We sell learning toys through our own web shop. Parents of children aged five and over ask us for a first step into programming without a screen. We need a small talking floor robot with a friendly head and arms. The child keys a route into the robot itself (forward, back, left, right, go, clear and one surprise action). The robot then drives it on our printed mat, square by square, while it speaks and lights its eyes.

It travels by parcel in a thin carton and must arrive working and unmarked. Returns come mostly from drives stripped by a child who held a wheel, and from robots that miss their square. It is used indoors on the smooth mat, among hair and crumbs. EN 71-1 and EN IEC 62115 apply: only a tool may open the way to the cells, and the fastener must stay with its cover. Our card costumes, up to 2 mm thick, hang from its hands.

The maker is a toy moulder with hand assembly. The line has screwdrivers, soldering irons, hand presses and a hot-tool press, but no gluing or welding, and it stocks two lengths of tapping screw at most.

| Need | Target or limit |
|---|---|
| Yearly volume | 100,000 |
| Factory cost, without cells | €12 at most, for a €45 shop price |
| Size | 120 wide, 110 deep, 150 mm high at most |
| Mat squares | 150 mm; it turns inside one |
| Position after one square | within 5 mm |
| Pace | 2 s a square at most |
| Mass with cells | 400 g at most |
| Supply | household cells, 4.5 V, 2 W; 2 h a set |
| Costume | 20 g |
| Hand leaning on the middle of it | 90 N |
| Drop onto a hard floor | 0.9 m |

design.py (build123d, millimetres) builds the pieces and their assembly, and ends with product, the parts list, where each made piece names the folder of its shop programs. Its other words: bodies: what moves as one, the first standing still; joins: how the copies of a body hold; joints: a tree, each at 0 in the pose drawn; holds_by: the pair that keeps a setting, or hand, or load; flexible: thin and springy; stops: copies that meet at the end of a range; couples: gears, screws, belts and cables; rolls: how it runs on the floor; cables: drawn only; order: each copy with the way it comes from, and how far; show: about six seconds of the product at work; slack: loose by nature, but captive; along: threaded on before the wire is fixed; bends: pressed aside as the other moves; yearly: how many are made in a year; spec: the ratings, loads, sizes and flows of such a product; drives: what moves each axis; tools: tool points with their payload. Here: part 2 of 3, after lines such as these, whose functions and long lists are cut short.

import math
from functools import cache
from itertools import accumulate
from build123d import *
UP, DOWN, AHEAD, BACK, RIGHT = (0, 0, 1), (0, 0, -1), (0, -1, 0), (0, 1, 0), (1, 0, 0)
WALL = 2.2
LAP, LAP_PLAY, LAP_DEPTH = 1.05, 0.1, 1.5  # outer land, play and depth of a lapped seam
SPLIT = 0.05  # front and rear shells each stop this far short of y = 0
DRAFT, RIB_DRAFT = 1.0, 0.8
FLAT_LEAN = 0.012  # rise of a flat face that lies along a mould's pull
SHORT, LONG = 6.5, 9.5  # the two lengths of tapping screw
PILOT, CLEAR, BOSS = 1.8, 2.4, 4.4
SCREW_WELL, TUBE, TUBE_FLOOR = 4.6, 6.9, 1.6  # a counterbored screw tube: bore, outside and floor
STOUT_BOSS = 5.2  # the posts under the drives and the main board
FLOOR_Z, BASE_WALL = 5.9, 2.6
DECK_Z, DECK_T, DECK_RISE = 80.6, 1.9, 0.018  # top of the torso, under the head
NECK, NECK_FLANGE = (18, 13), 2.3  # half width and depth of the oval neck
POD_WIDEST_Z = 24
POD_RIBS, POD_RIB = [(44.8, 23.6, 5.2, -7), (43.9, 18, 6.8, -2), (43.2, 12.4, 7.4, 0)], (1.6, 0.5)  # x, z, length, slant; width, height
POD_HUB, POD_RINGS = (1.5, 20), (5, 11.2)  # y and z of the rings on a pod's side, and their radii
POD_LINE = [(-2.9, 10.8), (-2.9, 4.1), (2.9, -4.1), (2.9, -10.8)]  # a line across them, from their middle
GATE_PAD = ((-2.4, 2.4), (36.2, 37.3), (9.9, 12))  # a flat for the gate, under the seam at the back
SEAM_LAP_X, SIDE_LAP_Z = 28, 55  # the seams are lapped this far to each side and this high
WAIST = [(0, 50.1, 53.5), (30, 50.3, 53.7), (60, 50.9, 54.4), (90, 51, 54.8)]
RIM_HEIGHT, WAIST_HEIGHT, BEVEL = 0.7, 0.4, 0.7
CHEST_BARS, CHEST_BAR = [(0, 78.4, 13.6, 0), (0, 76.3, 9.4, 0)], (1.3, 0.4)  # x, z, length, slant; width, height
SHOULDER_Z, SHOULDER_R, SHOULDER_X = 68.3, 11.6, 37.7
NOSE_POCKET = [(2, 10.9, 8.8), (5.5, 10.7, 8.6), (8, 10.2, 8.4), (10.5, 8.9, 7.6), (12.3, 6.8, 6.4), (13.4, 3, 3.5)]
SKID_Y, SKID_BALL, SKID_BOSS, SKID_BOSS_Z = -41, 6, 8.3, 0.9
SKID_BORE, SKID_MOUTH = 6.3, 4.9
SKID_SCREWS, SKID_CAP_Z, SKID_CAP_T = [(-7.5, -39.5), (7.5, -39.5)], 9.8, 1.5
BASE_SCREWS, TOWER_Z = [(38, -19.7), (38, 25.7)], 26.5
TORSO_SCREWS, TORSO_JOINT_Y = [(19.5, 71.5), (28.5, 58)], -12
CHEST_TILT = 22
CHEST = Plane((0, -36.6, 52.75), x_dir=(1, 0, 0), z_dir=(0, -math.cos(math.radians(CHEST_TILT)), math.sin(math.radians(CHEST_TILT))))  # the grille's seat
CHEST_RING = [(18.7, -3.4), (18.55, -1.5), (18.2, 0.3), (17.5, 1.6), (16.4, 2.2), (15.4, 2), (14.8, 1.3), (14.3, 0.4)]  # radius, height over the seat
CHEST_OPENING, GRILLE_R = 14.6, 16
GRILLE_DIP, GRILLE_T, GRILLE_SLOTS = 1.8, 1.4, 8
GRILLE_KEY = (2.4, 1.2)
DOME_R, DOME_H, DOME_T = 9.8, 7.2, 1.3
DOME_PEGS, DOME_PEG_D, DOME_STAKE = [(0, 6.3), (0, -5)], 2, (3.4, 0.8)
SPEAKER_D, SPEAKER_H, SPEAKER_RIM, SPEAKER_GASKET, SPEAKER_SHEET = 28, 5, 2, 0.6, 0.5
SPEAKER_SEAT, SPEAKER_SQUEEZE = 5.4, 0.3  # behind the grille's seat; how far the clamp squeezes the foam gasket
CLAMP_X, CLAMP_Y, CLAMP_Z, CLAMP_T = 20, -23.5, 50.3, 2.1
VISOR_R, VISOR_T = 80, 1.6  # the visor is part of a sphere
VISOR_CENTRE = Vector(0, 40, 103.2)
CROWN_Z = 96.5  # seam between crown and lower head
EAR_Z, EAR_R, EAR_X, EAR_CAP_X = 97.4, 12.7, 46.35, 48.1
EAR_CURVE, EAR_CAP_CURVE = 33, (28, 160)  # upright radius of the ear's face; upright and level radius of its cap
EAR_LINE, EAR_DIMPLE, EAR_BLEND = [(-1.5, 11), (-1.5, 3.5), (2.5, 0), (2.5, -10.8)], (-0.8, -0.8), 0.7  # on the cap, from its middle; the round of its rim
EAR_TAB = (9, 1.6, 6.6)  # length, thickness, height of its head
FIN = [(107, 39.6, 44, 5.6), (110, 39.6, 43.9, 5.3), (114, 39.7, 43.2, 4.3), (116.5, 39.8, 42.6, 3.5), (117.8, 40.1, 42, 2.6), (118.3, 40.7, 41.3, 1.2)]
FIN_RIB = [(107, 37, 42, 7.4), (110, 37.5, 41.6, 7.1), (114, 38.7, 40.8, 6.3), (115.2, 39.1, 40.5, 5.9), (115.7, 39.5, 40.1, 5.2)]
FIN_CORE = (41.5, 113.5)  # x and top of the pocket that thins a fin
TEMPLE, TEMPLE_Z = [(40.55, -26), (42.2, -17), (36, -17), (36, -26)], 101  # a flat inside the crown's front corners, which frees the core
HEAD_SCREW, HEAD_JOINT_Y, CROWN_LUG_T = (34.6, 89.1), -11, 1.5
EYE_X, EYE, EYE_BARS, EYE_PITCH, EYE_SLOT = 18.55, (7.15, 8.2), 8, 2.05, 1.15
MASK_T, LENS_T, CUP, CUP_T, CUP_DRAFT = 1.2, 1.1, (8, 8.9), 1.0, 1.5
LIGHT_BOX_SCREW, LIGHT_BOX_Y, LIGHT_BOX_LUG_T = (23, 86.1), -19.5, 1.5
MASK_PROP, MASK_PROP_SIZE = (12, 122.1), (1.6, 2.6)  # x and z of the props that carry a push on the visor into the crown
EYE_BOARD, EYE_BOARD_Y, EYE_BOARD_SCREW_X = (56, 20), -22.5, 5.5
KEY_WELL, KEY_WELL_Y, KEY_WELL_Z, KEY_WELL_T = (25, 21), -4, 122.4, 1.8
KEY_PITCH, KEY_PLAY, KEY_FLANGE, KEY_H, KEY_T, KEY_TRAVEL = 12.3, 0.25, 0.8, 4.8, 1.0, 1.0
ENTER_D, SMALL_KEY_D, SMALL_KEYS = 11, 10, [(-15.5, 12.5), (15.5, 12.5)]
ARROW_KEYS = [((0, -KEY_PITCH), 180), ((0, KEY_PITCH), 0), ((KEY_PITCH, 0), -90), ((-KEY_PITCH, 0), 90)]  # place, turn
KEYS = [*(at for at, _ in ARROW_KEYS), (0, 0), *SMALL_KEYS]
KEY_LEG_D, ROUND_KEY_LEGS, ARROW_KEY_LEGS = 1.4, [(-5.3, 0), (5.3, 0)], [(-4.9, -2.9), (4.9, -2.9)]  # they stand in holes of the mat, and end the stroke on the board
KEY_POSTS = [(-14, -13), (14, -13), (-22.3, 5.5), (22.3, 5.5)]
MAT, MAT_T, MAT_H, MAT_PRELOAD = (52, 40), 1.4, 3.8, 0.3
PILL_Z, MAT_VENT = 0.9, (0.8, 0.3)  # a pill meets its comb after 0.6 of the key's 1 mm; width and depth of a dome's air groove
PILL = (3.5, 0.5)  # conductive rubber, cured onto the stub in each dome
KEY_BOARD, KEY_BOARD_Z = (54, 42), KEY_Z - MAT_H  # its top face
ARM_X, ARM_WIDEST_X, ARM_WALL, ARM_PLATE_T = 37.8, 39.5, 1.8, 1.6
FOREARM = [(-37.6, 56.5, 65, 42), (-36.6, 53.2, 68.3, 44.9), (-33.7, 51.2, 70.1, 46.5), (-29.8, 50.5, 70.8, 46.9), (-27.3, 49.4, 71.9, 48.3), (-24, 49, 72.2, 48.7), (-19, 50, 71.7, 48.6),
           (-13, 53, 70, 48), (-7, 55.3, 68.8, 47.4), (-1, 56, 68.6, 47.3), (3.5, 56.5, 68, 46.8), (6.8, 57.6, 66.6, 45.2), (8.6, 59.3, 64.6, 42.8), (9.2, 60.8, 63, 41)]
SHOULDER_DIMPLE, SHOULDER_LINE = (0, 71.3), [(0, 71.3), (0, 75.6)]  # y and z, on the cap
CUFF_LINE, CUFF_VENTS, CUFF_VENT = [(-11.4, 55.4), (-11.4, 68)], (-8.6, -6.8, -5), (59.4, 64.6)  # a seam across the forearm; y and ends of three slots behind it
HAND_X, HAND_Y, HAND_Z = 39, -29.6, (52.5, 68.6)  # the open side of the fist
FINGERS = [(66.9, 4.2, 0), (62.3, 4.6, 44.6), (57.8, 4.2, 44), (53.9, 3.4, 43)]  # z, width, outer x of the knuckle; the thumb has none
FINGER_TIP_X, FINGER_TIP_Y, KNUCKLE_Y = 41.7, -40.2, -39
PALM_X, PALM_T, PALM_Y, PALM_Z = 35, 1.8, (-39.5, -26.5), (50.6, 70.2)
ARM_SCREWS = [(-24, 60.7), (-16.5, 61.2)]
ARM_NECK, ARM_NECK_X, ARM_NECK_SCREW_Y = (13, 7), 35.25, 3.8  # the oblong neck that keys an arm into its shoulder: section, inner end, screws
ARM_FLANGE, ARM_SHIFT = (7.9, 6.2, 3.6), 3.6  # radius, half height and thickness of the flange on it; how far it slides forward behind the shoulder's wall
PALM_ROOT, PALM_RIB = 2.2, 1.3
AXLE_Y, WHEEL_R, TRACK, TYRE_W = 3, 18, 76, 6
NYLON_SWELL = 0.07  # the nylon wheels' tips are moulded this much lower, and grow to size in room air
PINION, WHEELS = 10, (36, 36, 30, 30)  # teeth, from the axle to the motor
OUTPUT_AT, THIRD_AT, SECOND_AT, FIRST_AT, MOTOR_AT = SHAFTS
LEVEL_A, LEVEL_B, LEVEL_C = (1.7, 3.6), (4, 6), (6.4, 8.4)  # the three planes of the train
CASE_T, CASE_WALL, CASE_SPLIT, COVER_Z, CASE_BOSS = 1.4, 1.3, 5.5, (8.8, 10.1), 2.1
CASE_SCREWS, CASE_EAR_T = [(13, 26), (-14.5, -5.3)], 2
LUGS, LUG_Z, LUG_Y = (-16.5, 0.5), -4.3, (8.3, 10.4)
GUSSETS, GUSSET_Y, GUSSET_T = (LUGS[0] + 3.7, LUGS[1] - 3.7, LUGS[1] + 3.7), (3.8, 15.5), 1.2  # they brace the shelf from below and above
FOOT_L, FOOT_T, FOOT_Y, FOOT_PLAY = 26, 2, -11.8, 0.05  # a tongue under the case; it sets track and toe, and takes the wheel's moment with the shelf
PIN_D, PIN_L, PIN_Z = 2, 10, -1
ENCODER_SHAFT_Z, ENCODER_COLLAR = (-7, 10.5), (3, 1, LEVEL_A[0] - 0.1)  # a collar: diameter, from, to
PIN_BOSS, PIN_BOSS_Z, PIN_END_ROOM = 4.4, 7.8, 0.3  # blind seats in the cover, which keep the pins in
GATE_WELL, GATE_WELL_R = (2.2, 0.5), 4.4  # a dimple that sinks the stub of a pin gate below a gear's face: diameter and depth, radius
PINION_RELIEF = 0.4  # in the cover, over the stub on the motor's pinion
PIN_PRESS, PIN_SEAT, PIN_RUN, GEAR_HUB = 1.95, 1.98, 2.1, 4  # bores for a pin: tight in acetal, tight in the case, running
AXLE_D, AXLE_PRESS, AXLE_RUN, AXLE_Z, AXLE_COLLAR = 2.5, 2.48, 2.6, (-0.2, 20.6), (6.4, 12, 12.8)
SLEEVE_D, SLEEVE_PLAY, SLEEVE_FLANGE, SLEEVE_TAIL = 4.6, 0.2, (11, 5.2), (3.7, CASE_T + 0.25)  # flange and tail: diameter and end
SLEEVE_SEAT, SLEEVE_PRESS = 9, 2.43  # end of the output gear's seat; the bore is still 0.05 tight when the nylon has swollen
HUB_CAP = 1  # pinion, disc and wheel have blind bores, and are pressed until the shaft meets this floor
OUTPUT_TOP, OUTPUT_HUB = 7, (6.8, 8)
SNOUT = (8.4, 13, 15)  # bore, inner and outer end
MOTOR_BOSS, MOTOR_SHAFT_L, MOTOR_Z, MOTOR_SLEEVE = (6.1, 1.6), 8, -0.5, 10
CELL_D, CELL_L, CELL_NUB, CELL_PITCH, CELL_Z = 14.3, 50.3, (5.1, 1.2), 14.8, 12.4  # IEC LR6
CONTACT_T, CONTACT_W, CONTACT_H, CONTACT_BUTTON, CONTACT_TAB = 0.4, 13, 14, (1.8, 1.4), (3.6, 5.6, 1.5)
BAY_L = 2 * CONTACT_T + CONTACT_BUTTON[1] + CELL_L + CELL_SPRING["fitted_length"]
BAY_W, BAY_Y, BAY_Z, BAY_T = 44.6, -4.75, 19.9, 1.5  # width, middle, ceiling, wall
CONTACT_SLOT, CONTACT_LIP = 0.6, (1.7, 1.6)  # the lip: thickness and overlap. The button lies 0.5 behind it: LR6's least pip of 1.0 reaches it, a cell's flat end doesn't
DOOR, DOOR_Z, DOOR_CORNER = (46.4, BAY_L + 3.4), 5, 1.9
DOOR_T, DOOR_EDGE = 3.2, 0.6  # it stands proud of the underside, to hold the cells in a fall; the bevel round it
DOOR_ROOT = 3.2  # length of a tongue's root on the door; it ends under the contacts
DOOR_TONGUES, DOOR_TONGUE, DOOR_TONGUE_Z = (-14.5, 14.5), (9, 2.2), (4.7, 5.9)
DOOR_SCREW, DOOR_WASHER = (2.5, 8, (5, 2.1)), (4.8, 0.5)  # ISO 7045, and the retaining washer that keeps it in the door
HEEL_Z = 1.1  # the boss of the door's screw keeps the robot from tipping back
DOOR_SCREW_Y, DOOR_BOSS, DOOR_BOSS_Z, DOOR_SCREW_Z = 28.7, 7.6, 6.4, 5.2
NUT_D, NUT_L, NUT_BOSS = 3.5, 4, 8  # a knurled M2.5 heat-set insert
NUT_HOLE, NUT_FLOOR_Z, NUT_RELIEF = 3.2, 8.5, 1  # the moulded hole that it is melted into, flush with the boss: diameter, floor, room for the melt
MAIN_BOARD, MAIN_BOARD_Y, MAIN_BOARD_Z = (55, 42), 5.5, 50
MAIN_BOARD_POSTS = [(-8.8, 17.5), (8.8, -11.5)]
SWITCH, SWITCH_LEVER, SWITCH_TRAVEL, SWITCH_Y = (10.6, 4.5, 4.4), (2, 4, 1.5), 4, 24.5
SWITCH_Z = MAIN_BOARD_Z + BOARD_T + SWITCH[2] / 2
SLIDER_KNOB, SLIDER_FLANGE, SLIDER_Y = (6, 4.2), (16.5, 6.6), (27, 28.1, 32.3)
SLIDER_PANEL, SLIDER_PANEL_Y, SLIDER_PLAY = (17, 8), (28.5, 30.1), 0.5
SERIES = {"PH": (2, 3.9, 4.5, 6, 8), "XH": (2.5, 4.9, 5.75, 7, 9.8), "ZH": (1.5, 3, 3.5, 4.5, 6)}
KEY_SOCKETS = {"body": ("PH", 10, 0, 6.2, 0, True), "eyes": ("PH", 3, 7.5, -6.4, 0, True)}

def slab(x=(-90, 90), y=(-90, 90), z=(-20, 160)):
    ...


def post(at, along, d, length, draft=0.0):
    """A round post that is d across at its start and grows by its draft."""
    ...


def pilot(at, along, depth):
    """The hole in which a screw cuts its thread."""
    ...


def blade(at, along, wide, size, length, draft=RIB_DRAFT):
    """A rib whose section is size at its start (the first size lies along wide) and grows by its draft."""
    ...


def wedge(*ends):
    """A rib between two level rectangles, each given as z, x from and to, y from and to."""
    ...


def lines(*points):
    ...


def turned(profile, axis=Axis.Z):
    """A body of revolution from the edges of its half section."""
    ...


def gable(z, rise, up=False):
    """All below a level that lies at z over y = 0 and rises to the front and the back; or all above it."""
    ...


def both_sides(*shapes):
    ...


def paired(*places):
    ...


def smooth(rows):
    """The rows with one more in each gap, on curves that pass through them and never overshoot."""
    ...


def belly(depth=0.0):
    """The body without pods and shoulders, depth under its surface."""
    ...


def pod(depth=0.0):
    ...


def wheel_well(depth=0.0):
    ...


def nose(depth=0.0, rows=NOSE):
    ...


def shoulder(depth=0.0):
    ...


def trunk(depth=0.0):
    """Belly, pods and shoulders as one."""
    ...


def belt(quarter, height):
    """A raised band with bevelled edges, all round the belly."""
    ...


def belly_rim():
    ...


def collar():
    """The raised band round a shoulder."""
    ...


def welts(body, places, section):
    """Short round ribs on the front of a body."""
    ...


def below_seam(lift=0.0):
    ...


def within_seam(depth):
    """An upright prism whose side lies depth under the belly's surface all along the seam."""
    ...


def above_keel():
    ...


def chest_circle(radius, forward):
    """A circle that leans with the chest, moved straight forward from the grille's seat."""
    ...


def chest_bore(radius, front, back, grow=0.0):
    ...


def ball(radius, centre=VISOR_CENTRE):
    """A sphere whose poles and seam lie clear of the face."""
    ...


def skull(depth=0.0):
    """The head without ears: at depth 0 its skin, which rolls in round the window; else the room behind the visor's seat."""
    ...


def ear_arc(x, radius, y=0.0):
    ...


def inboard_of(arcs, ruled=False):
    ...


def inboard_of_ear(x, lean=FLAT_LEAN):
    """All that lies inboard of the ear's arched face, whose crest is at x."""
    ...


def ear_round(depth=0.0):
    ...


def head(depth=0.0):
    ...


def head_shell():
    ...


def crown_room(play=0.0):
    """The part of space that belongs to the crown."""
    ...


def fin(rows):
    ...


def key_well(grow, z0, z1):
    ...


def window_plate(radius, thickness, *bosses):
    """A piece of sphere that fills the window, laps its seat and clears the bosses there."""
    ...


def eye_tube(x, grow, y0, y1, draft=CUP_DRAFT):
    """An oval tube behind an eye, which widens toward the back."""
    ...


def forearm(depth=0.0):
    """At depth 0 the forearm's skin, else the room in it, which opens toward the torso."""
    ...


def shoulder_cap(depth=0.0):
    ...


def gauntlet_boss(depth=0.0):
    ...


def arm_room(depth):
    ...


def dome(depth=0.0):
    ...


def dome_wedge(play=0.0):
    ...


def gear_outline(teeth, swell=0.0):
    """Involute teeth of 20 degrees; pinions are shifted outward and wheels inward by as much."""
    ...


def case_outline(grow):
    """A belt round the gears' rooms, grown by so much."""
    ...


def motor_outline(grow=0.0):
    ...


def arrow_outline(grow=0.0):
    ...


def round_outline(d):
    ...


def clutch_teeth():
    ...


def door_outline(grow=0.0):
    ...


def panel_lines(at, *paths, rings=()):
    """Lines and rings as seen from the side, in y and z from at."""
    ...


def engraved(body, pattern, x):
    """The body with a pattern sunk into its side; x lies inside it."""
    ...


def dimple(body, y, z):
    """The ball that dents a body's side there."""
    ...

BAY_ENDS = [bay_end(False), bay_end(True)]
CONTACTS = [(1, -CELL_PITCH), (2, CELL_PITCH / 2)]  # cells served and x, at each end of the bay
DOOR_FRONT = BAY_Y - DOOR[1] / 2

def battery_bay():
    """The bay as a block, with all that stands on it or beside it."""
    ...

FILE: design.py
def battery_room():
    """All that is hollow in the bay."""
    top = BAY_Z - CELL_Z
    with BuildPart() as room:
        add(blade((0, BAY_Y, BAY_Z), DOWN, RIGHT, (BAY_W, BAY_L - 2 * (CONTACT_SLOT + CONTACT_LIP[0])), BAY_Z))
        for y in (BAY_Y - 12, BAY_Y + 10):  # cradles for the cells
            cradle = blade((0, y, CELL_Z + 2.5), UP, RIGHT, (BAY_W + 1, 1.3), top - 2)
            add(cradle.cut(*(post((k * CELL_PITCH, y - 2, CELL_Z), BACK, CELL_D + 0.3, 4) for k in (-1, 0, 1))), mode=Mode.SUBTRACT)
        for end in BAY_ENDS:  # T-slots for the contacts
            for cells, x in CONTACTS:
                wide = CONTACT_W + (cells - 1) * CELL_PITCH
                add([blade(end.from_local_coords((x, top, CONTACT_SLOT / 2)), DOWN, RIGHT, (wide, CONTACT_SLOT), BAY_Z, 0.5),
                     blade(end.from_local_coords((x, top, 1.6)), DOWN, RIGHT, (wide - 2 * CONTACT_LIP[1], 2.2), BAY_Z, 0.5)])
                add(blade(end.from_local_coords((x, top - 1, CONTACT_T + 0.1)), UP, RIGHT, (CONTACT_TAB[0] + 0.6, 2 * CONTACT_T + 0.2), 4, 0))
        with BuildSketch(Plane.XY.offset(DOOR_Z)):
            add(door_outline(0.15))
        extrude(amount=-DOOR_Z)
        add([post((0, DOOR_SCREW_Y, DOOR_BOSS_Z), DOWN, DOOR_BOSS + 0.5, DOOR_BOSS_Z, DRAFT), post((0, DOOR_SCREW_Y, 0), UP, 2.8, 12)])
        add([post((0, DOOR_SCREW_Y, DOOR_BOSS_Z), UP, DOOR_WASHER[0] + 0.5, DOOR_WASHER[1] + 0.3), post((0, DOOR_SCREW_Y, NUT_FLOOR_Z), UP, NUT_HOLE, NUT_RELIEF + NUT_L + 1)])
        for x in DOOR_TONGUES:  # a notch from below and a pocket from above meet in a slot for each tongue
            wide = (x - DOOR_TONGUE[0] / 2 - 0.3, x + DOOR_TONGUE[0] / 2 + 0.3)
            add([slab(wide, (DOOR_FRONT - 0.15, DOOR_FRONT + 2), (DOOR_Z - 1, DOOR_TONGUE_Z[1] + 1.2)),
                 slab(wide, (DOOR_FRONT - DOOR_TONGUE[1] - 0.8, DOOR_FRONT), (DOOR_TONGUE_Z[0] - 0.05, DOOR_TONGUE_Z[1] + 1.2))])
        add([post((x, y, MAIN_BOARD_Z - 7.5), DOWN, 2.6, MAIN_BOARD_Z - 7 - BAY_Z, DRAFT) for x, y in MAIN_BOARD_POSTS])  # the board's posts are cored from here
    return room.part


def base_tower(x, y):
    """A screw tower, tied to the pod's wall."""
    web = blade((x, y + math.copysign(5, y), POD_WIDEST_Z - 3), DOWN, RIGHT, (1.6, 7), POD_WIDEST_Z)
    return (post((x, y, TOWER_Z), DOWN, TUBE, TOWER_Z, RIB_DRAFT) + web) & wheel_well(-0.5)


def screw_well(at, along, length):
    """The way of a screw that goes along a tube; at is the face that the tube ends in."""
    return post(Vector(at) + Vector(along) * TUBE_FLOOR, along, SCREW_WELL, length, RIB_DRAFT) + post(at, along, CLEAR, 3)


def skid_bore():
    section = [(0, 0), (SKID_MOUTH / 2, 0), (SKID_MOUTH / 2, 1.05), (SKID_BORE / 2, 2.2), (SKID_BORE / 2 + 0.2, 17), (0, 17), (0, 0)]
    return turned(lines(*((0, SKID_Y + r, z) for r, z in section)), Axis((0, SKID_Y, 0), UP))


def wheel_slot():
    return blade((TRACK / 2, AXLE_Y, 1), UP, RIGHT, (TYRE_W + 1.2, 28.4), FLOOR_Z + 1, DRAFT)


def make_base():
    with BuildPart() as skid:
        add(post((0, SKID_Y, SKID_BOSS_Z), UP, SKID_BOSS, FLOOR_Z - SKID_BOSS_Z - 0.3, DRAFT))
        fillet(skid.edges().sort_by(Axis.Z)[0], 0.7)
        add([post((x, y, SKID_CAP_Z), DOWN, BOSS, SKID_CAP_Z - FLOOR_Z + 0.5, DRAFT) for x, y in SKID_SCREWS])
    side = engraved(pod(), panel_lines(POD_HUB, POD_LINE, rings=POD_RINGS), 45)
    with BuildPart() as base:
        add([belly() & above_keel(), belly_rim(), *both_sides(side.fuse(*welts(pod(), POD_RIBS, POD_RIB)))])
        add(slab(*GATE_PAD))
        lip = within_seam(LAP + LAP_PLAY) & slab(x=(-SEAM_LAP_X, SEAM_LAP_X)) & below_seam(LAP_DEPTH)
        add(slab() - below_seam() - lip, mode=Mode.SUBTRACT)
        add(nose())
        add([belly(BASE_WALL) & slab(z=(FLOOR_Z, 40)), nose(rows=NOSE_POCKET) - belly(-RIM_HEIGHT), *both_sides(wheel_well() + wheel_slot())], mode=Mode.SUBTRACT)
        add([battery_bay(), skid.part, *both_sides(*(base_tower(x, y) for x, y in BASE_SCREWS))])
        add([blade((x, DOOR_FRONT - 2.3, DOOR_Z - DOOR_T), UP, RIGHT, (DOOR_TONGUE[0] + 1, 3.4), 2.4) for x in DOOR_TONGUES])  # pads that thicken the lips under the door's tongues
        add([battery_room(), skid_bore(), *(pilot((x, y, SKID_CAP_Z), DOWN, 5.6) for x, y in SKID_SCREWS),
             *(screw_well((x, y, TOWER_Z), DOWN, TOWER_Z) for x, y in paired(*BASE_SCREWS))], mode=Mode.SUBTRACT)
    return base.part


def make_battery_door():
    with BuildPart() as door:
        with BuildSketch(Plane.XY.offset(DOOR_Z)):
            add(door_outline())
        extrude(amount=-DOOR_T)
        chamfer(door.faces().sort_by(Axis.Z)[0].edges(), DOOR_EDGE)
        add(post((0, DOOR_SCREW_Y, DOOR_BOSS_Z), DOWN, DOOR_BOSS + 0.1, DOOR_BOSS_Z - HEEL_Z, -RIB_DRAFT))
        fillet(door.edges().sort_by(Axis.Z)[0], 0.5)
        for x in DOOR_TONGUES:
            with BuildSketch(Plane.YZ.offset(x)):
                low, top, tip = *DOOR_TONGUE_Z, DOOR_FRONT - DOOR_TONGUE[1]
                Polygon((tip, low + 0.3), (tip + 0.8, low), (DOOR_FRONT + DOOR_ROOT, low), (DOOR_FRONT + DOOR_ROOT, DOOR_Z + 0.3), (DOOR_FRONT + 1.4, DOOR_Z + 0.6), (DOOR_FRONT + 1.4, top), (tip, top), align=None)
            extrude(amount=DOOR_TONGUE[0] / 2, both=True)
        add([post((0, DOOR_SCREW_Y, DOOR_SCREW_Z), DOWN, 5.3, DOOR_SCREW_Z, RIB_DRAFT), post((0, DOOR_SCREW_Y, 0), UP, 2.7, 8)], mode=Mode.SUBTRACT)
        with BuildSketch(Plane.XY.offset(DOOR_Z - DOOR_T + 0.5)):  # grip for a fingernail
            with Locations((0, DOOR_SCREW_Y - 12)), GridLocations(0, 2.6, 1, 3):
                SlotOverall(14, 1.3)
        extrude(amount=-1, mode=Mode.SUBTRACT)
    return door.part


def make_skid_cap():
    """Bears on the ball from above."""
    (left, y), (right, _) = SKID_SCREWS
    with BuildPart() as cap:
        with BuildSketch(Plane.XY.offset(SKID_CAP_Z)):
            with Locations((0, y)):
                SlotCenterToCenter(right - left, BOSS + 0.6)
            with Locations((0, SKID_Y)):
                Circle(SKID_BALL / 2 - 0.2)
            with Locations(*SKID_SCREWS):
                Circle(CLEAR / 2, mode=Mode.SUBTRACT)
        extrude(amount=SKID_CAP_T)
        add(post((0, SKID_Y, SKID_CAP_Z), DOWN, SKID_BALL - 0.6, SKID_CAP_Z - SKID_BALL + 0.5, -DRAFT))
        add(post((0, SKID_Y, SKID_BALL + 0.1), DOWN, 1.4, 1, 72), mode=Mode.SUBTRACT)
        add(post((0, SKID_Y, SKID_BALL + 1.5), UP, 2.6, 5, DRAFT), mode=Mode.SUBTRACT)
    return cap.part


# ================================================================ torso
@cache
def torso_shell():
    chest = Solid.make_loft([chest_circle(*ring) for ring in smooth(CHEST_RING)])
    with BuildPart() as shell:
        add([belly(), belly_rim(), belt(WAIST, WAIST_HEIGHT), chest, *welts(belly(), CHEST_BARS, CHEST_BAR), *both_sides(pod(), shoulder(), collar())])
        add([gable(DECK_Z, DECK_RISE, up=True), below_seam(0.02)], mode=Mode.SUBTRACT)
        add(trunk(WALL) & gable(DECK_Z - DECK_T, -FLAT_LEAN), mode=Mode.SUBTRACT)
        add([belly(LAP) & below_seam(LAP_DEPTH + 0.2) & slab(x=(-SEAM_LAP_X - 0.3, SEAM_LAP_X + 0.3)), *torso_openings()], mode=Mode.SUBTRACT)
    return shell.part


def shoulder_opening(grow=0.0):
    """Half of it in each shell, it fits an arm's neck; the notch ahead of the parting lets the flange through."""
    y, z, step, tall = ARM_NECK[0] / 2 + 0.15 + grow, ARM_NECK[1] / 2 + 0.15 + grow, ARM_SHIFT - ARM_NECK[0] / 2 - 0.35 - grow, ARM_FLANGE[1] + 0.15 + grow
    upper = [(-y, z), (step, z + 0.05), (step, tall), (0, tall + 0.05), (0, z + 0.1), (y, z)]
    return Solid.extrude(Face(Wire.make_polygon([(SHOULDER_X - 3.5 - grow, u, SHOULDER_Z + v) for u, v in [*upper, *((u, -v) for u, v in upper[::-1])]])), (5.5 + 2 * grow, 0, 0))


def torso_openings():
    """For the neck and the roots of the arms."""
    neck = Solid.extrude(Face(Wire.make_ellipse(NECK[0] + 0.15, NECK[1] + 0.15, Plane.XY.offset(DECK_Z - 4))), (0, 0, 8))
    return [neck, *both_sides(shoulder_opening())]


def base_lug_holes(x, y):
    """The pilot hole in a lug and the pocket that thins the lug, both open downward."""
    holes = [post((x, y, TOWER_Z - 1), UP, PILOT, 6.6)]
    if y < 0:
        holes.append(blade((x, y - 4.2, TOWER_Z + 4.5), DOWN, RIGHT, (1.8, 3.4), 5.5))
    return holes


def base_lug(x, y):
    """A lug that stands on a tower of the base and runs out into the pod's wall."""
    way, high = math.copysign(1, y), 6.8
    lug = blade((x, y - way * BOSS / 2, TOWER_Z + high / 2 + 0.02), (0, way, 0), RIGHT, (BOSS - 0.2, high), 12)
    return (lug & pod(LAP)).cut(*base_lug_holes(x, y))


def make_front_torso():
    places = [*((x, TORSO_JOINT_Y, z) for x, z in TORSO_SCREWS), (CLAMP_X, CLAMP_Y, CLAMP_Z)]
    key = Wire.make_rect(2 * GRILLE_KEY[1] + 0.4, GRILLE_KEY[0] + 0.7, CHEST.shift_origin(CHEST.from_local_coords((GRILLE_R, -0.2, 0))))
    with BuildPart() as torso:
        add(torso_shell() & slab(y=(-90, -SPLIT)))
        seat = chest_bore(CHEST_OPENING, 5, -5) + chest_bore(GRILLE_R + 0.25, 0, -6, 0.15) + Solid.extrude(Face(key), (0, 6, 0))
        add([trunk(LAP) & slab(y=(-LAP_DEPTH - 0.1, 5), z=(0, SIDE_LAP_Z + 0.3)), nose(-0.15), seat], mode=Mode.SUBTRACT)
        add(both_sides(base_lug(*BASE_SCREWS[0]), *((post(at, AHEAD, BOSS, 25, RIB_DRAFT) & belly(LAP)) - pilot(at, AHEAD, 10) for at in places)))
    return torso.part


def slider_panel(grow, y, draft):
    with BuildPart() as panel:
        with BuildSketch(Plane((0, y, SWITCH_Z), x_dir=RIGHT, z_dir=BACK)):
            RectangleRounded(SLIDER_PANEL[0] + 2 * grow, SLIDER_PANEL[1] + 2 * grow, 3 + grow)
        extrude(amount=8, taper=-draft)
    return panel.part


def make_rear_torso():
    places = [(x, TORSO_JOINT_Y, z) for x, z in TORSO_SCREWS]
    with BuildPart() as slot:
        add(slider_panel(0, SLIDER_PANEL_Y[1], 8))
        with BuildSketch(Plane.XZ.offset(-SLIDER_Y[0])):
            with Locations((0, SWITCH_Z)):
                RectangleRounded(SLIDER_KNOB[0] + SWITCH_TRAVEL + 2 * SLIDER_PLAY, SLIDER_KNOB[1] + 2 * SLIDER_PLAY, 1)
        extrude(amount=-5)
    with BuildPart() as torso:
        add(torso_shell() & slab(y=(-LAP_DEPTH, 90)))
        add(slab(y=(-5, SPLIT)) - (trunk(LAP + LAP_PLAY) & slab(y=(-6, 5), z=(0, SIDE_LAP_Z))), mode=Mode.SUBTRACT)
        add([slider_panel(1.6, SLIDER_PANEL_Y[0], DRAFT) & belly(LAP), *both_sides(base_lug(*BASE_SCREWS[1]), *(post(at, BACK, TUBE, 50, RIB_DRAFT) & belly(LAP) for at in places))])
        add([slot.part, *both_sides(*(screw_well(at, BACK, 50) for at in places))], mode=Mode.SUBTRACT)
    return torso.part


def make_slider_cap():
    """About the switch's lever; z points out of the robot's back, from the flange's inner face."""
    with BuildPart() as cap:
        with BuildSketch():
            RectangleRounded(*SLIDER_FLANGE, 1.5)
        extrude(amount=SLIDER_Y[1] - SLIDER_Y[0])
        with BuildSketch(Plane.XY.offset(SLIDER_Y[1] - SLIDER_Y[0])):
            RectangleRounded(*SLIDER_KNOB, 1)
        extrude(amount=SLIDER_Y[2] - SLIDER_Y[1], taper=DRAFT)
        with BuildSketch(Plane.XY.offset(SLIDER_Y[2] - SLIDER_Y[0])):
            with GridLocations(1.8, 0, 3, 1):
                SlotOverall(3.4, 1, rotation=90)
        extrude(amount=0.4)
        add(blade((0, 0, SWITCH_LEVER[1]), DOWN, RIGHT, (SWITCH_LEVER[0] - 0.02, SWITCH_LEVER[2] - 0.02), SWITCH_LEVER[1], 0), mode=Mode.SUBTRACT)
        add(blade((0, 0, 0.3), DOWN, RIGHT, (SWITCH_LEVER[0] - 0.02, SWITCH_LEVER[2] - 0.02), 0.3, 45), mode=Mode.SUBTRACT)
    return cap.part


# ================================================================ chest; z points out of it, from the grille's seat
def make_grille():
    rim, wall = SPEAKER_D / 2 + 0.15, SPEAKER_SEAT + SPEAKER_GASKET + 0.3
    with BuildPart() as grille:
        with BuildSketch(Plane.XZ):
            Polygon((0, -GRILLE_DIP), (DOME_R + 0.1, -GRILLE_DIP), (rim + 0.15, 0), (GRILLE_R, 0), (GRILLE_R, -0.4), (rim + 1.3, -1.6), (rim + 1.2, -wall), (rim + 0.08, -wall),
                    (rim, -GRILLE_T - 0.1), (DOME_R + 0.4, -GRILLE_DIP - GRILLE_T), (0, -GRILLE_DIP - GRILLE_T), align=None)
        revolve()
        add(slab((GRILLE_R - 0.8, GRILLE_R + GRILLE_KEY[1]), (-GRILLE_KEY[0] / 2, GRILLE_KEY[0] / 2), (-1, 0)))
        ridge = Solid.make_loft([Wire.make_polygon([(r, -w, z - 0.2), (r, w, z - 0.2), (r, 0.2, z + 0.22), (r, -0.2, z + 0.22)]) for r, w, z in ((DOME_R + 0.2, 1.2, -GRILLE_DIP), (rim, 1.5, -0.1))], ruled=True)
        seat = blade((rim - 0.9, 0, -SPEAKER_SEAT), UP, RIGHT, (2.6, 1), SPEAKER_SEAT - 1.1, DRAFT)
        add([rib.rotate(Axis.Z, (k + 0.5) * 360 / GRILLE_SLOTS) for k in range(GRILLE_SLOTS) for rib in (ridge, seat)])
        with BuildSketch():
            with PolarLocations(0, GRILLE_SLOTS):
                Polygon((DOME_R - 0.2, -0.6), (rim - 0.1, -0.9), (rim - 0.1, 0.9), (DOME_R - 0.2, 0.6), align=None)
            with Locations(*DOME_PEGS):
                Circle(DOME_PEG_D / 2 + 0.1)
        extrude(amount=-wall, mode=Mode.SUBTRACT)
    return grille.part


def make_chest_dome(staked=True):
    """On the grille's floor. Its pegs are moulded long and staked behind the grille."""
    with BuildPart() as shell:
        add(dome())
        add([dome(DOME_T), dome_wedge()], mode=Mode.SUBTRACT)
        tail = 0 if staked else DOME_STAKE[1] * (DOME_STAKE[0] / DOME_PEG_D) ** 2
        for x, y in DOME_PEGS:
            add(post((x, y, -GRILLE_T - tail), UP, DOME_PEG_D, GRILLE_T + tail + 0.1))
            add(post((x, y, 0), UP, DOME_PEG_D, DOME_H, DRAFT) & dome(DOME_T / 2))
            if staked:
                add(post((x, y, -GRILLE_T), DOWN, *DOME_STAKE))
    return shell.part


def make_dome_insert():
    with BuildPart() as insert:
        add([dome(DOME_T + 0.2), dome(0.6) & dome_wedge(0.15)])
        add(dome(DOME_T + 1.4), mode=Mode.SUBTRACT)
        for x, y in DOME_PEGS:
            add(post((x, y, -1), UP, DOME_PEG_D + 0.25, DOME_H + 1, DRAFT), mode=Mode.SUBTRACT)
    return insert.part


def make_speaker_clamp():
    rim = CHEST.offset(-SPEAKER_SEAT - SPEAKER_GASKET - SPEAKER_SHEET)
    squash, back = math.cos(math.radians(CHEST_TILT)), Plane.XZ.offset(-CLAMP_Y - CLAMP_T)
    with BuildPart() as clamp:
        outer, inner = ([Wire.make_ellipse(r + grow * length, r * squash + grow * length, Plane((0, CLAMP_Y + CLAMP_T - length, rim.origin.Z), x_dir=(1, 0, 0), z_dir=(0, -1, 0))) for length in (0, 18)]
                        for r, grow in ((SPEAKER_D / 2, -0.018), (SPEAKER_D / 2 - 1.9, 0.018)))
        add(Solid.make_loft(outer, ruled=True))
        split(bisect_by=rim, keep=Keep.BOTTOM)
        with BuildSketch(back):
            with Locations((0, CLAMP_Z)):
                SlotCenterToCenter(2 * CLAMP_X, 7)
                with Locations((-CLAMP_X, 0), (CLAMP_X, 0)):
                    Circle(CLEAR / 2, mode=Mode.SUBTRACT)
        extrude(amount=CLAMP_T)
        add(Solid.make_loft(inner, ruled=True), mode=Mode.SUBTRACT)
    return clamp.part


# ================================================================ arms; the robot's left arm lies at +x
def make_left_arm():
    cuff = engraved(forearm(), panel_lines((0, 0), CUFF_LINE, *([(y, z) for z in CUFF_VENT] for y in CUFF_VENTS)), ARM_WIDEST_X)
    cap = engraved(shoulder_cap(), panel_lines((0, 0), SHOULDER_LINE), ARM_WIDEST_X) - dimple(shoulder_cap(), *SHOULDER_DIMPLE)
    with BuildPart() as arm:
        add([cuff, cap, gauntlet_boss()])
        for z, wide, knuckle in FINGERS:
            for reach, top in [(FINGER_TIP_Y, FINGER_TIP_X), (KNUCKLE_Y, knuckle)][:1 + bool(knuckle)]:
                with BuildPart(mode=Mode.PRIVATE) as finger:
                    with BuildSketch(Plane.YZ.offset(HAND_X - 0.5)):
                        with Locations((reach + 3.5, z)):
                            SlotOverall(7, wide - 0.2 * (top == knuckle))
                    extrude(amount=top - HAND_X + 0.5, taper=1.5)
                    fillet(finger.faces().sort_by(Axis.X)[-1].edges(), 1.2)
                add(finger.part)
        add([slab(x=(0, ARM_X)), slab((0, HAND_X), (-60, HAND_Y), HAND_Z), slab((0, HAND_X), (-60, FOREARM[2][0]))], mode=Mode.SUBTRACT)
        add([arm_room(ARM_WALL), gauntlet_boss(ARM_WALL)], mode=Mode.SUBTRACT)
        for y, z in ARM_SCREWS:
            at = (ARM_X + ARM_PLATE_T, y, z)
            add((post(at, RIGHT, BOSS, 10, DRAFT) & (forearm(ARM_WALL / 2) + gauntlet_boss(1))) - pilot(at, RIGHT, SHORT + 1))
        add(blade((ARM_X + ARM_PLATE_T, PALM_Y[1] - PALM_ROOT + 0.5, sum(PALM_Z) / 2), RIGHT, BACK, (PALM_RIB, 26), 12) & forearm(ARM_WALL / 2))  # backs the root of the palm
        neck = Vector(ARM_NECK_X, 0, SHOULDER_Z)
        add(blade(neck, RIGHT, BACK, ARM_NECK, 12) & arm_room(ARM_WALL / 2))
        add([blade(neck, RIGHT, BACK, (2.2, 3.6), 8, -RIB_DRAFT), *(pilot(neck + Vector(0, y, 0), RIGHT, SHORT + 1) for y in (-ARM_NECK_SCREW_Y, ARM_NECK_SCREW_Y))], mode=Mode.SUBTRACT)
    return arm.part


def make_left_arm_plate():
    with BuildPart() as plate:
        add(arm_room(ARM_WALL + 0.12) & slab((ARM_X, ARM_X + ARM_PLATE_T), (PALM_Y[1] - PALM_ROOT, 20)))
        add(slab(y=(-ARM_NECK[0] / 2 - 1.1, 20), z=(SHOULDER_Z - ARM_NECK[1] / 2 - 0.3, 100)), mode=Mode.SUBTRACT)
        with BuildSketch(Plane.YZ.offset(PALM_X)):  # the palm
            with Locations((sum(PALM_Y) / 2, sum(PALM_Z) / 2)):
                RectangleRounded(PALM_Y[1] - PALM_Y[0], PALM_Z[1] - PALM_Z[0], 2)
        palm = extrude(amount=ARM_X - PALM_X, mode=Mode.PRIVATE)
        add(palm.solid().fillet(1, palm.faces().sort_by(Axis.X)[0].edges()) - slab((PALM_X + PALM_T, 60), (-60, PALM_Y[1] - PALM_ROOT)))
        add([post((ARM_X - 1, y, z), RIGHT, CLEAR, 4) for y, z in ARM_SCREWS], mode=Mode.SUBTRACT)
    return plate.part


def make_arm_flange():
    """Screwed to an arm's neck, it bears on the shoulder's wall from inside; z points into the torso."""
    radius, half, thick = ARM_FLANGE
    with BuildPart() as flange:
        with BuildSketch():
            Circle(radius)
            with Locations((0, -ARM_NECK[0] / 2)):
                Rectangle(2 * half, 2 * radius, align=(Align.CENTER, Align.MIN), mode=Mode.INTERSECT)
        extrude(amount=thick, taper=DRAFT)
        add([post((0, y, 0), UP, CLEAR, thick) for y in (-ARM_NECK_SCREW_Y, ARM_NECK_SCREW_Y)], mode=Mode.SUBTRACT)
    return flange.part


def make_right_arm():
    with BuildPart() as arm:
        add(mirror(make_left_arm(), Plane.YZ, mode=Mode.PRIVATE))
    return arm.part


def make_right_arm_plate():
    with BuildPart() as plate:
        add(mirror(make_left_arm_plate(), Plane.YZ, mode=Mode.PRIVATE))
    return plate.part


# ================================================================ head
@cache
def lower_head():
    """Face frame and nape as one, with the neck whose flange the torso traps."""
    under = DECK_Z - DECK_T - 0.1
    with BuildPart() as shell:
        add(head_shell())
        add(crown_room(0.05), mode=Mode.SUBTRACT)
        with BuildSketch(Plane.XY.offset(under - 3), mode=Mode.PRIVATE) as flange:
            Ellipse(NECK[0] + NECK_FLANGE, NECK[1] + NECK_FLANGE)
        add(extrude(flange.sketch, 4, mode=Mode.PRIVATE) & gable(under, -FLAT_LEAN) & gable(under - WALL, FLAT_LEAN, up=True))
        with BuildSketch(Plane.XY.offset(under - 1)):
            Ellipse(*NECK)
        extrude(amount=DECK_T + 2.4)
        with BuildSketch(Plane.XY.offset(under - 4)):
            Ellipse(NECK[0] - WALL, NECK[1] - WALL)
        extrude(amount=10, mode=Mode.SUBTRACT)
    return shell.part


def corner_web(y, way):
    """Ties a head screw's boss to the lower corner of the head."""
    down = Vector(0.5, 0, -0.87)
    return blade(Vector(HEAD_SCREW[0], y, HEAD_SCREW[1]) + down * 4, (0, way, 0), down, (4, 1.6), 30)


def make_face_frame():
    within, (x, z), (u, w) = skull(LAP) & ball(VISOR_R + 0.15), HEAD_SCREW, LIGHT_BOX_SCREW
    head_boss = (post((x, HEAD_JOINT_Y - CROWN_LUG_T, z), AHEAD, BOSS, 25, RIB_DRAFT) + corner_web(HEAD_JOINT_Y - CROWN_LUG_T - 0.5, -1)) & within
    box_boss = (post((u, LIGHT_BOX_Y, w), AHEAD, BOSS, 20, RIB_DRAFT) + blade((u, LIGHT_BOX_Y - 0.3, w - 3), AHEAD, RIGHT, (2.8, 3.4), 19)) & within
    with BuildPart() as frame:
        add(lower_head() & slab(y=(-90, -SPLIT)))
        add(both_sides(post((x, HEAD_JOINT_Y - 0.3, z), BACK, TUBE + 0.5, 15, RIB_DRAFT)), mode=Mode.SUBTRACT)  # room for the nape's screw tubes
        add(both_sides(head_boss, box_boss))
        add(both_sides(pilot((x, HEAD_JOINT_Y, z), AHEAD, 15), pilot((u, LIGHT_BOX_Y, w), AHEAD, 12)), mode=Mode.SUBTRACT)
    return frame.part

def make_nape():
    at = (HEAD_SCREW[0], HEAD_JOINT_Y, HEAD_SCREW[1])
    with BuildPart() as nape:
        add(lower_head() & slab(y=(SPLIT, 90)))
        add(skull(LAP) & gable(CROWN_Z - LAP_DEPTH - 0.2, -FLAT_LEAN, up=True), mode=Mode.SUBTRACT)
        add(both_sides((post(at, BACK, TUBE, 45, RIB_DRAFT) + corner_web(0.5, 1)) & skull(LAP + LAP_PLAY)))
        add(both_sides(screw_well(at, BACK, 45)), mode=Mode.SUBTRACT)
    return nape.part


def key_holes():
    holes = [Pos(*at) * Rot(0, 0, turn) * arrow_outline(KEY_PLAY) for at, turn in ARROW_KEYS]
    return [*holes, round_outline(ENTER_D)(KEY_PLAY), *(Pos(*at) * round_outline(SMALL_KEY_D)(KEY_PLAY) for at in SMALL_KEYS)]


def make_crown():
    under = KEY_WELL_Z - KEY_WELL_T
    with BuildPart() as well:
        add(key_well(0, KEY_WELL_Z, 135))
        with BuildSketch(Plane((0, KEY_WELL_Y, under - 1))):
            add(key_holes())
        extrude(amount=KEY_WELL_T + 2)
    (x, z), foot = HEAD_SCREW, Vector(HEAD_SCREW[0], HEAD_JOINT_Y - CROWN_LUG_T / 2, HEAD_SCREW[1] - 2.6)
    lug = (blade(foot, UP, RIGHT, (5.2, CROWN_LUG_T - 0.06), 34) & skull(LAP)).cut(post(foot + Vector(3.6, -2, -1), BACK, 5, 4), post((x, HEAD_JOINT_Y + 1, z), AHEAD, CLEAR, 4))
    feet = [(x, KEY_WELL_Y + y, KEY_BOARD_Z) for x, y in KEY_POSTS]
    with BuildPart() as crown:
        add([head(), *both_sides(fin(FIN), fin(FIN_RIB))])
        add([head(WALL), *both_sides(blade((FIN_CORE[0], 0, FIN_CORE[1]), DOWN, RIGHT, (1.3, 4.4), 9, DRAFT))], mode=Mode.SUBTRACT)
        add(key_well(KEY_WELL_T, under, 135) & skull(LAP))
        lip = skull(LAP + LAP_PLAY) & slab(y=(EAR_R + 2, 90), z=(CROWN_Z - LAP_DEPTH, CROWN_Z + 3))
        temple = Solid.extrude(Face(Wire.make_polygon([(u, y, TEMPLE_Z) for u, y in TEMPLE])), (0.15, 0, -8))
        add(slab() - crown_room() - lip, mode=Mode.SUBTRACT)
        add([well.part, *both_sides(temple)], mode=Mode.SUBTRACT)
        add([*both_sides(lug), *(post(at, UP, BOSS, under - KEY_BOARD_Z + 0.3, DRAFT) for at in feet)])  # the lugs are clamped between frame and nape
        add([*(pilot(at, UP, 5.5) for at in feet), *both_sides(slab((EAR_X - 2.5, 60), (-EAR_TAB[0] / 2 - 0.15, EAR_TAB[0] / 2 + 0.15), (CROWN_Z - 1, EAR_Z + EAR_TAB[1] / 2 + 0.1)))], mode=Mode.SUBTRACT)
    return crown.part


def make_ear_cap():
    (length, thick, high), (upright, level), inner = EAR_TAB, EAR_CAP_CURVE, EAR_X - 0.9 * WALL - 0.3
    with BuildPart() as blank:
        add(inboard_of([ear_arc(EAR_CAP_X - y ** 2 / (2 * level), upright, y) for y in (-16, 0, 16)]))
        add(ear_round(), mode=Mode.INTERSECT)
        fillet(blank.faces().sort_by(Axis.X)[-1].edges(), EAR_BLEND)
    face = engraved(blank.solid(), panel_lines((0, EAR_Z), EAR_LINE), 40) - dimple(blank.solid(), EAR_DIMPLE[0], EAR_Z + EAR_DIMPLE[1])
    with BuildPart() as cap:
        add(face)
        add(inboard_of_ear(EAR_X + 0.03, -FLAT_LEAN), mode=Mode.SUBTRACT)
        with BuildSketch(Plane.XZ):  # the T that the three head shells trap
            with Locations((inner, EAR_Z)):
                Rectangle(EAR_X + 0.6 - inner, thick, align=(Align.MIN, Align.CENTER))
                Rectangle(1.5, high, align=(Align.MAX, Align.CENTER))
        extrude(amount=length / 2, both=True, taper=RIB_DRAFT)
    return cap.part


def make_visor():
    with BuildPart() as visor:
        add(window_plate(VISOR_R - 0.02, VISOR_T, HEAD_SCREW, LIGHT_BOX_SCREW))
    return visor.part


MASK_R = VISOR_R - VISOR_T - 0.04


def eye_bars(x, play=0.0):
    with BuildPart() as bars:
        with BuildSketch(Plane((x, -45, VISOR_CENTRE.Z), x_dir=RIGHT, z_dir=BACK)):
            Ellipse(EYE[0] - play, EYE[1] - play)
            with GridLocations(0, EYE_PITCH, 1, EYE_BARS + 1):
                Rectangle(20, EYE_PITCH - EYE_SLOT + 2 * play, mode=Mode.SUBTRACT)
        extrude(amount=20)
        add(ball(MASK_R - MASK_T - 0.5), mode=Mode.SUBTRACT)
    return bars.solids()


def lug_tunnel(x, grow=0.0):
    """The room for a boss of the face frame, ahead of a lug of the light box."""
    return blade((x, LIGHT_BOX_Y + grow, LIGHT_BOX_SCREW[1]), AHEAD, RIGHT, (7.2 + grow, BOSS + 0.8 + grow), 30)


def make_light_box():
    """The black mask behind the visor, with the bars of both eyes and a cup behind each."""
    z_eye = VISOR_CENTRE.Z
    with BuildPart() as box:
        add(window_plate(MASK_R, MASK_T, HEAD_SCREW))
        within = ball(MASK_R - MASK_T / 2)
        for x in (-EYE_X, EYE_X):
            add((eye_tube(x, CUP_T, -45, EYE_BOARD_Y, -CUP_DRAFT) - eye_tube(x, 0, -46, EYE_BOARD_Y + 1)) & within)
        for x in (-EYE_BOARD_SCREW_X, EYE_BOARD_SCREW_X):
            add((post((x, EYE_BOARD_Y, z_eye), AHEAD, BOSS, 20, RIB_DRAFT) & within) - pilot((x, EYE_BOARD_Y, z_eye), AHEAD, 12))
        for x, z in paired(LIGHT_BOX_SCREW):  # a lug hangs from a shelf, behind a notch in the mask
            top = z + BOSS / 2 + 0.8
            add(blade((x, LIGHT_BOX_Y + LIGHT_BOX_LUG_T, top), AHEAD, RIGHT, (6.8, 1.6), 21) & within)
            add(lug_tunnel(x), mode=Mode.SUBTRACT)
            with BuildSketch(Plane.XZ.offset(-LIGHT_BOX_Y)):
                Polygon((x - 1.8, z - 2.2), (x + 1.8, z - 2.2), (x + 3.4, z), (x + 3.4, top), (x - 3.4, top), (x - 3.4, z), align=None)
                with Locations((x, z)):
                    Circle(CLEAR / 2, mode=Mode.SUBTRACT)
            extrude(amount=-LIGHT_BOX_LUG_T)
        for x, z in paired(MASK_PROP):
            add((blade((x, KEY_WELL_Y - KEY_WELL[1], z), AHEAD, RIGHT, MASK_PROP_SIZE, 14) & within) - key_well(KEY_WELL_T + 0.1, KEY_WELL_Z - KEY_WELL_T, 135))
        add([bar for x in (-EYE_X, EYE_X) for bar in eye_bars(x)], mode=Mode.SUBTRACT)
    return box.part


def make_eye_lens():
    """A green diffusing cup that stands on the eye board; its bars fill the slots of the mask."""
    front = MASK_R - MASK_T - 0.05
    with BuildPart() as lens:
        add(eye_tube(EYE_X, -0.12, -45, EYE_BOARD_Y) & ball(front))
        add([bar & ball(MASK_R - 0.05) for bar in eye_bars(EYE_X, 0.06)])
        add(eye_tube(EYE_X, -0.12 - LENS_T, -46, EYE_BOARD_Y + 1) & ball(front - LENS_T), mode=Mode.SUBTRACT)
    return lens.part


def make_key(outline, legs):
    lean = math.tan(math.radians(DRAFT))
    with BuildPart() as key:
        add(Solid.make_loft([(Pos(0, 0, z) * outline(-lean * (z - KEY_T))).outer_wire() for z in (KEY_T, KEY_H)], ruled=True))
        fillet(key.faces().sort_by(Axis.Z)[-1].edges(), 0.8)
        with BuildSketch():
            add(outline(KEY_FLANGE))
            with Locations((0, legs[0][1])):
                SlotCenterToCenter(legs[1][0] - legs[0][0], KEY_LEG_D + 0.6)
        extrude(amount=KEY_T)
        add(Solid.make_loft([(Pos(0, 0, z) * outline(-KEY_T - 0.1 - lean * z)).outer_wire() for z in (0, KEY_H - KEY_T - 0.3)], ruled=True), mode=Mode.SUBTRACT)
        add(post((0, 0, 0), UP, 2.4, KEY_H - KEY_T, DRAFT))  # plunger
        add([post((x, y, 0), DOWN, KEY_LEG_D, MAT_H - KEY_TRAVEL, -DRAFT) for x, y in legs])
    return key.part


def make_arrow_key():
    return make_key(arrow_outline, ARROW_KEY_LEGS)


def make_enter_key():
    return make_key(round_outline(ENTER_D), ROUND_KEY_LEGS)


def make_small_key():
    return make_key(round_outline(SMALL_KEY_D), ROUND_KEY_LEGS)


def make_carbon_pill():
    """Bridges a comb on the key board when its key is pressed."""
    with BuildPart() as pill:
        with BuildSketch():
            Circle(PILL[0] / 2)
        extrude(amount=PILL[1])
    return pill.part


def make_contact_mat():
    top, stub = MAT_H + MAT_PRELOAD, PILL_Z + PILL[1]
    keys = [*((at, turn, ARROW_KEY_LEGS) for at, turn in ARROW_KEYS), *((at, 0, ROUND_KEY_LEGS) for at in [(0, 0), *SMALL_KEYS])]
    with BuildPart() as mat:
        with BuildSketch():
            RectangleRounded(*MAT, 8)
            with Locations(*KEY_POSTS):
                Circle(BOSS / 2 + 0.1, mode=Mode.SUBTRACT)
            for at, turn, legs in keys:
                with Locations(Location(at, turn)), Locations(*legs):
                    Circle(KEY_LEG_D / 2 + 0.2, mode=Mode.SUBTRACT)
            for series, ways, x, y, *_ in KEY_SOCKETS.values():  # windows for the sockets' pins
                with Locations((x, y)):
                    SlotCenterToCenter(SERIES[series][0] * (ways - 1), 2, mode=Mode.SUBTRACT)
        extrude(amount=MAT_T)
        outside = turned(lines(*((r, 0, z) for r, z in [(0, 0.1), (4.2, 0.1), (4.2, MAT_T), (2.5, 2.9), (2.4, top), (0, top), (0, 0.1)])))
        inside = turned(lines(*((r, 0, z) for r, z in [(0, 0), (3.6, 0), (3.4, MAT_T), (2.3, 2.35), (1.8, 2.35), (PILL[0] / 2, stub), (0, stub), (0, 0)])))
        with Locations(*KEYS):
            add(outside)
            add(inside, mode=Mode.SUBTRACT)
        with BuildSketch():  # each dome breathes through the hole of a leg
            for at, turn, ((x, y), _) in keys:
                with Locations(Location(at, turn + math.degrees(math.atan2(y, x)))):
                    Rectangle(math.hypot(x, y), MAT_VENT[0], align=(Align.MIN, Align.CENTER))
        extrude(amount=MAT_VENT[1], mode=Mode.SUBTRACT)
    return mat.part


# ================================================================ wheel drive
def make_gearbox_case():
    with BuildPart() as case:
        extrude(case_outline(CASE_WALL + 0.05), CASE_SPLIT, taper=DRAFT)
        for x, y in CASE_SCREWS:
            add(post((x, y, 0), UP, BOSS + 0.5, CASE_SPLIT, -DRAFT))
            add(blade((0.87 * x, y - math.copysign(1.6, y), 0), UP, (x, y, 0), (3.4, 2.6), CASE_SPLIT, -DRAFT))
        with BuildSketch() as tongue:
            with Locations((0, FOOT_Y)):
                Rectangle(FOOT_L, 1 - FOOT_Y, align=(Align.CENTER, Align.MIN))
            chamfer(tongue.vertices().group_by(Axis.Y)[0], 0.6)
        extrude(amount=FOOT_T)
        extrude(Pos(*MOTOR_AT) * motor_outline(CASE_WALL + 0.2), CASE_T)
        extrude(Pos(*MOTOR_AT) * motor_outline(CASE_WALL + 0.2), -MOTOR_SLEEVE, taper=RIB_DRAFT)
        extrude(Pos(*MOTOR_AT, MOTOR_Z) * motor_outline(0.05), -MOTOR_SLEEVE, taper=-RIB_DRAFT, mode=Mode.SUBTRACT)
        extrude(Pos(0, 0, CASE_T) * case_outline(-0.07), CASE_SPLIT, taper=-DRAFT, mode=Mode.SUBTRACT)
        seats = [(THIRD_AT, LEVEL_A[0] - 0.1), (SECOND_AT, ENCODER_COLLAR[1] - 0.1), (FIRST_AT, LEVEL_B[0] - 0.2)]
        for at, seat in seats:
            add([post((*at, 0), DOWN, BOSS, CASE_BOSS, -DRAFT), post((*at, seat), DOWN, BOSS - 0.6, seat, DRAFT)])
        add(post((*SECOND_AT, seats[1][1]), UP, ENCODER_COLLAR[0] + 0.4, CASE_T), mode=Mode.SUBTRACT)
        # A shelf with two open slots for the screws that hold the drive down; under each, a pad leans on the base's post
        first, last, (low, top) = LUGS[0] - 3.2, LUGS[1] + 3.6, LUG_Y
        shelf = wedge((0.5, first, last, low - 0.05, top + 0.05), (LUG_Z - 2.2, first + 0.1, last - 0.1, low + 0.03, top - 0.03))
        add([wedge((0.4, x - GUSSET_T / 2 - 0.1, x + GUSSET_T / 2 + 0.1, *GUSSET_Y), (LUG_Z - 2, x - GUSSET_T / 2, x + GUSSET_T / 2, low - 0.6, top + 0.6)) for x in GUSSETS])
        add([wedge((0.4, x - 1, x + 1, GUSSET_Y[0], low + 0.5), (LUG_Z + STOUT_BOSS / 2 + 0.08, x - 0.9, x + 0.9, low - 2.8, low + 0.5)) for x in LUGS])
        add(shelf.cut(*(post((x, 0, LUG_Z), BACK, CLEAR, 20) + blade((x, sum(LUG_Y) / 2, LUG_Z), DOWN, RIGHT, (CLEAR, 4), 3, 2) for x in LUGS)))
        add([post((*at, -MOTOR_SLEEVE - 1), UP, d, 20) for at, d in ((OUTPUT_AT, AXLE_RUN), (SECOND_AT, PIN_RUN))], mode=Mode.SUBTRACT)
        add([post((*at, PIN_Z), UP, PIN_SEAT, PIN_L) for at in (THIRD_AT, FIRST_AT)], mode=Mode.SUBTRACT)  # the pins stop on the floor
        add([post((*MOTOR_AT, -1), UP, MOTOR_BOSS[0] + 0.1, 4), *(pilot((x, y, CASE_SPLIT), DOWN, CASE_SPLIT) for x, y in CASE_SCREWS)], mode=Mode.SUBTRACT)
        add([post((*at, seat), DOWN, PIN_D + 0.55, 0.35, -45) for at, seat in seats], mode=Mode.SUBTRACT)  # lead-in for the pins
    return case.part


def make_gearbox_cover():
    inner, outer = COVER_Z
    with BuildPart() as cover:
        extrude(Pos(0, 0, CASE_SPLIT) * case_outline(CASE_WALL), outer - CASE_SPLIT, taper=DRAFT)
        for x, y in CASE_SCREWS:
            add([post((x, y, CASE_SPLIT), UP, BOSS + 0.5, CASE_EAR_T), blade((0.87 * x, y - math.copysign(1.6, y), CASE_SPLIT), UP, (x, y, 0), (3.4, 2.6), CASE_EAR_T, 0)])
        add(post((0, 0, outer), UP, SNOUT[0] + 2 * CASE_WALL, SNOUT[2] - outer, -DRAFT))
        extrude(Pos(0, 0, CASE_SPLIT) * case_outline(0), inner - CASE_SPLIT, taper=DRAFT, mode=Mode.SUBTRACT)
        add(post((0, 0, inner), UP, SNOUT[0], SNOUT[1] - inner, -DRAFT), mode=Mode.SUBTRACT)
        add([post((*at, CASE_SPLIT), UP, d, 12) for at, d in ((OUTPUT_AT, AXLE_RUN), (SECOND_AT, PIN_RUN))], mode=Mode.SUBTRACT)
        for at in (THIRD_AT, FIRST_AT):
            add(post((*at, PIN_BOSS_Z), UP, PIN_BOSS, inner - PIN_BOSS_Z, DRAFT))
            add(post((*at, PIN_Z + PIN_END_ROOM), UP, PIN_D + 0.05, PIN_L), mode=Mode.SUBTRACT)
        add(post((*MOTOR_AT, inner), UP, GATE_WELL[0], PINION_RELIEF, -DRAFT), mode=Mode.SUBTRACT)
        add([post((*at, z), UP, PIN_RUN + 0.4, 0.3, -45) for at, z in ((THIRD_AT, PIN_BOSS_Z), (SECOND_AT, inner), (FIRST_AT, PIN_BOSS_Z))], mode=Mode.SUBTRACT)
        add([post((0, 0, SNOUT[1]), UP, AXLE_RUN + 0.6, 0.35, -45), *(post((x, y, 0), UP, CLEAR, 12) for x, y in CASE_SCREWS)], mode=Mode.SUBTRACT)
    return cover.part


def gate_well(z, inward):
    return post((GATE_WELL_R, 0, z), inward, *GATE_WELL, -10)


def make_compound_gear(teeth, wheel, pinion, bore, seat, *wells, swell=0.0):
    """A wheel and a pinion, each from z to z; its hub ends just short of its seat in the cover."""
    top, end = seat - 0.2, max(wheel[1], pinion[1])
    with BuildPart() as gear:
        extrude(Pos(0, 0, wheel[0]) * gear_outline(teeth, swell), wheel[1] - wheel[0])
        extrude(Pos(0, 0, pinion[0]) * gear_outline(PINION), pinion[1] - pinion[0])
        if top > end + 0.1:
            add(post((0, 0, end), UP, GEAR_HUB, top - end, -RIB_DRAFT))
        add(post((0, 0, top), UP, PIN_BOSS + 0.6, 2, DRAFT), mode=Mode.SUBTRACT)
        add([post((0, 0, 0), UP, bore, 10), post((0, 0, min(wheel[0], pinion[0])), UP, bore + 0.4, 0.25, -45), *wells], mode=Mode.SUBTRACT)
    return gear.part


def make_first_gear():
    return make_compound_gear(WHEELS[3], LEVEL_C, (LEVEL_B[0] - 0.1, LEVEL_C[0]), PIN_RUN, PIN_BOSS_Z, gate_well(LEVEL_C[1], DOWN), swell=NYLON_SWELL)


def make_second_gear():
    """Its hub carries the gate's stub and stays clear of the cover; the shaft's collar and the disc's hub set its end float."""
    return make_compound_gear(WHEELS[2], LEVEL_B, (ENCODER_COLLAR[2], LEVEL_B[0]), PIN_PRESS, COVER_Z[0] - GATE_WELL[1])


def make_third_gear():
    return make_compound_gear(WHEELS[1], LEVEL_A, (LEVEL_A[1], PIN_BOSS_Z - 0.2), PIN_RUN, PIN_BOSS_Z, gate_well(LEVEL_A[0], UP), swell=NYLON_SWELL)


def make_motor_pinion():
    top = MOTOR_Z + MOTOR_SHAFT_L
    with BuildPart() as pinion:
        extrude(Pos(0, 0, top - 4) * gear_outline(PINION), 4 + HUB_CAP)
        add([post((0, 0, 0), UP, PIN_PRESS, top), post((0, 0, top - 4), UP, PIN_PRESS + 0.4, 0.25, -45)], mode=Mode.SUBTRACT)
    return pinion.part


def make_output_gear():
    """Loose on the clutch sleeve, whose ribs lie in its notches."""
    with BuildPart() as gear:
        extrude(Pos(0, 0, LEVEL_B[0]) * gear_outline(WHEELS[0]), OUTPUT_TOP - LEVEL_B[0])
        add(post((0, 0, OUTPUT_TOP), UP, OUTPUT_HUB[0], OUTPUT_HUB[1] - OUTPUT_TOP))
        add([post((0, 0, SLEEVE_FLANGE[1] + 0.05), DOWN, SLEEVE_FLANGE[0] + 1.6, 2, DRAFT), post((0, 0, 0), UP, SLEEVE_D + SLEEVE_PLAY, 10)], mode=Mode.SUBTRACT)
        add([tooth.translate(Vector(tooth.center().X, tooth.center().Y).normalized() * k) for tooth in clutch_teeth() for k in (0, 0.4)], mode=Mode.SUBTRACT)
    return gear.part


def make_clutch_sleeve():
    """Pressed up to the axle's collar, which sets the spring's length; its tail reaches to the case's floor, so the spring can't drive it off."""
    top = AXLE_COLLAR[1]
    with BuildPart() as sleeve:
        add(post((0, 0, LEVEL_B[0]), UP, SLEEVE_FLANGE[0], SLEEVE_FLANGE[1] - LEVEL_B[0]))
        add([post((0, 0, LEVEL_B[0]), UP, SLEEVE_D, SLEEVE_SEAT - LEVEL_B[0]), post((0, 0, SLEEVE_SEAT), UP, SLEEVE_D, top - SLEEVE_SEAT, -2), *clutch_teeth()])
        add(post((0, 0, SLEEVE_TAIL[1]), UP, SLEEVE_TAIL[0], LEVEL_B[0] - SLEEVE_TAIL[1]))
        add([post((0, 0, 0), UP, SLEEVE_PRESS, top), post((0, 0, top), DOWN, SLEEVE_PRESS + 0.5, 0.3, -45)], mode=Mode.SUBTRACT)
    return sleeve.part
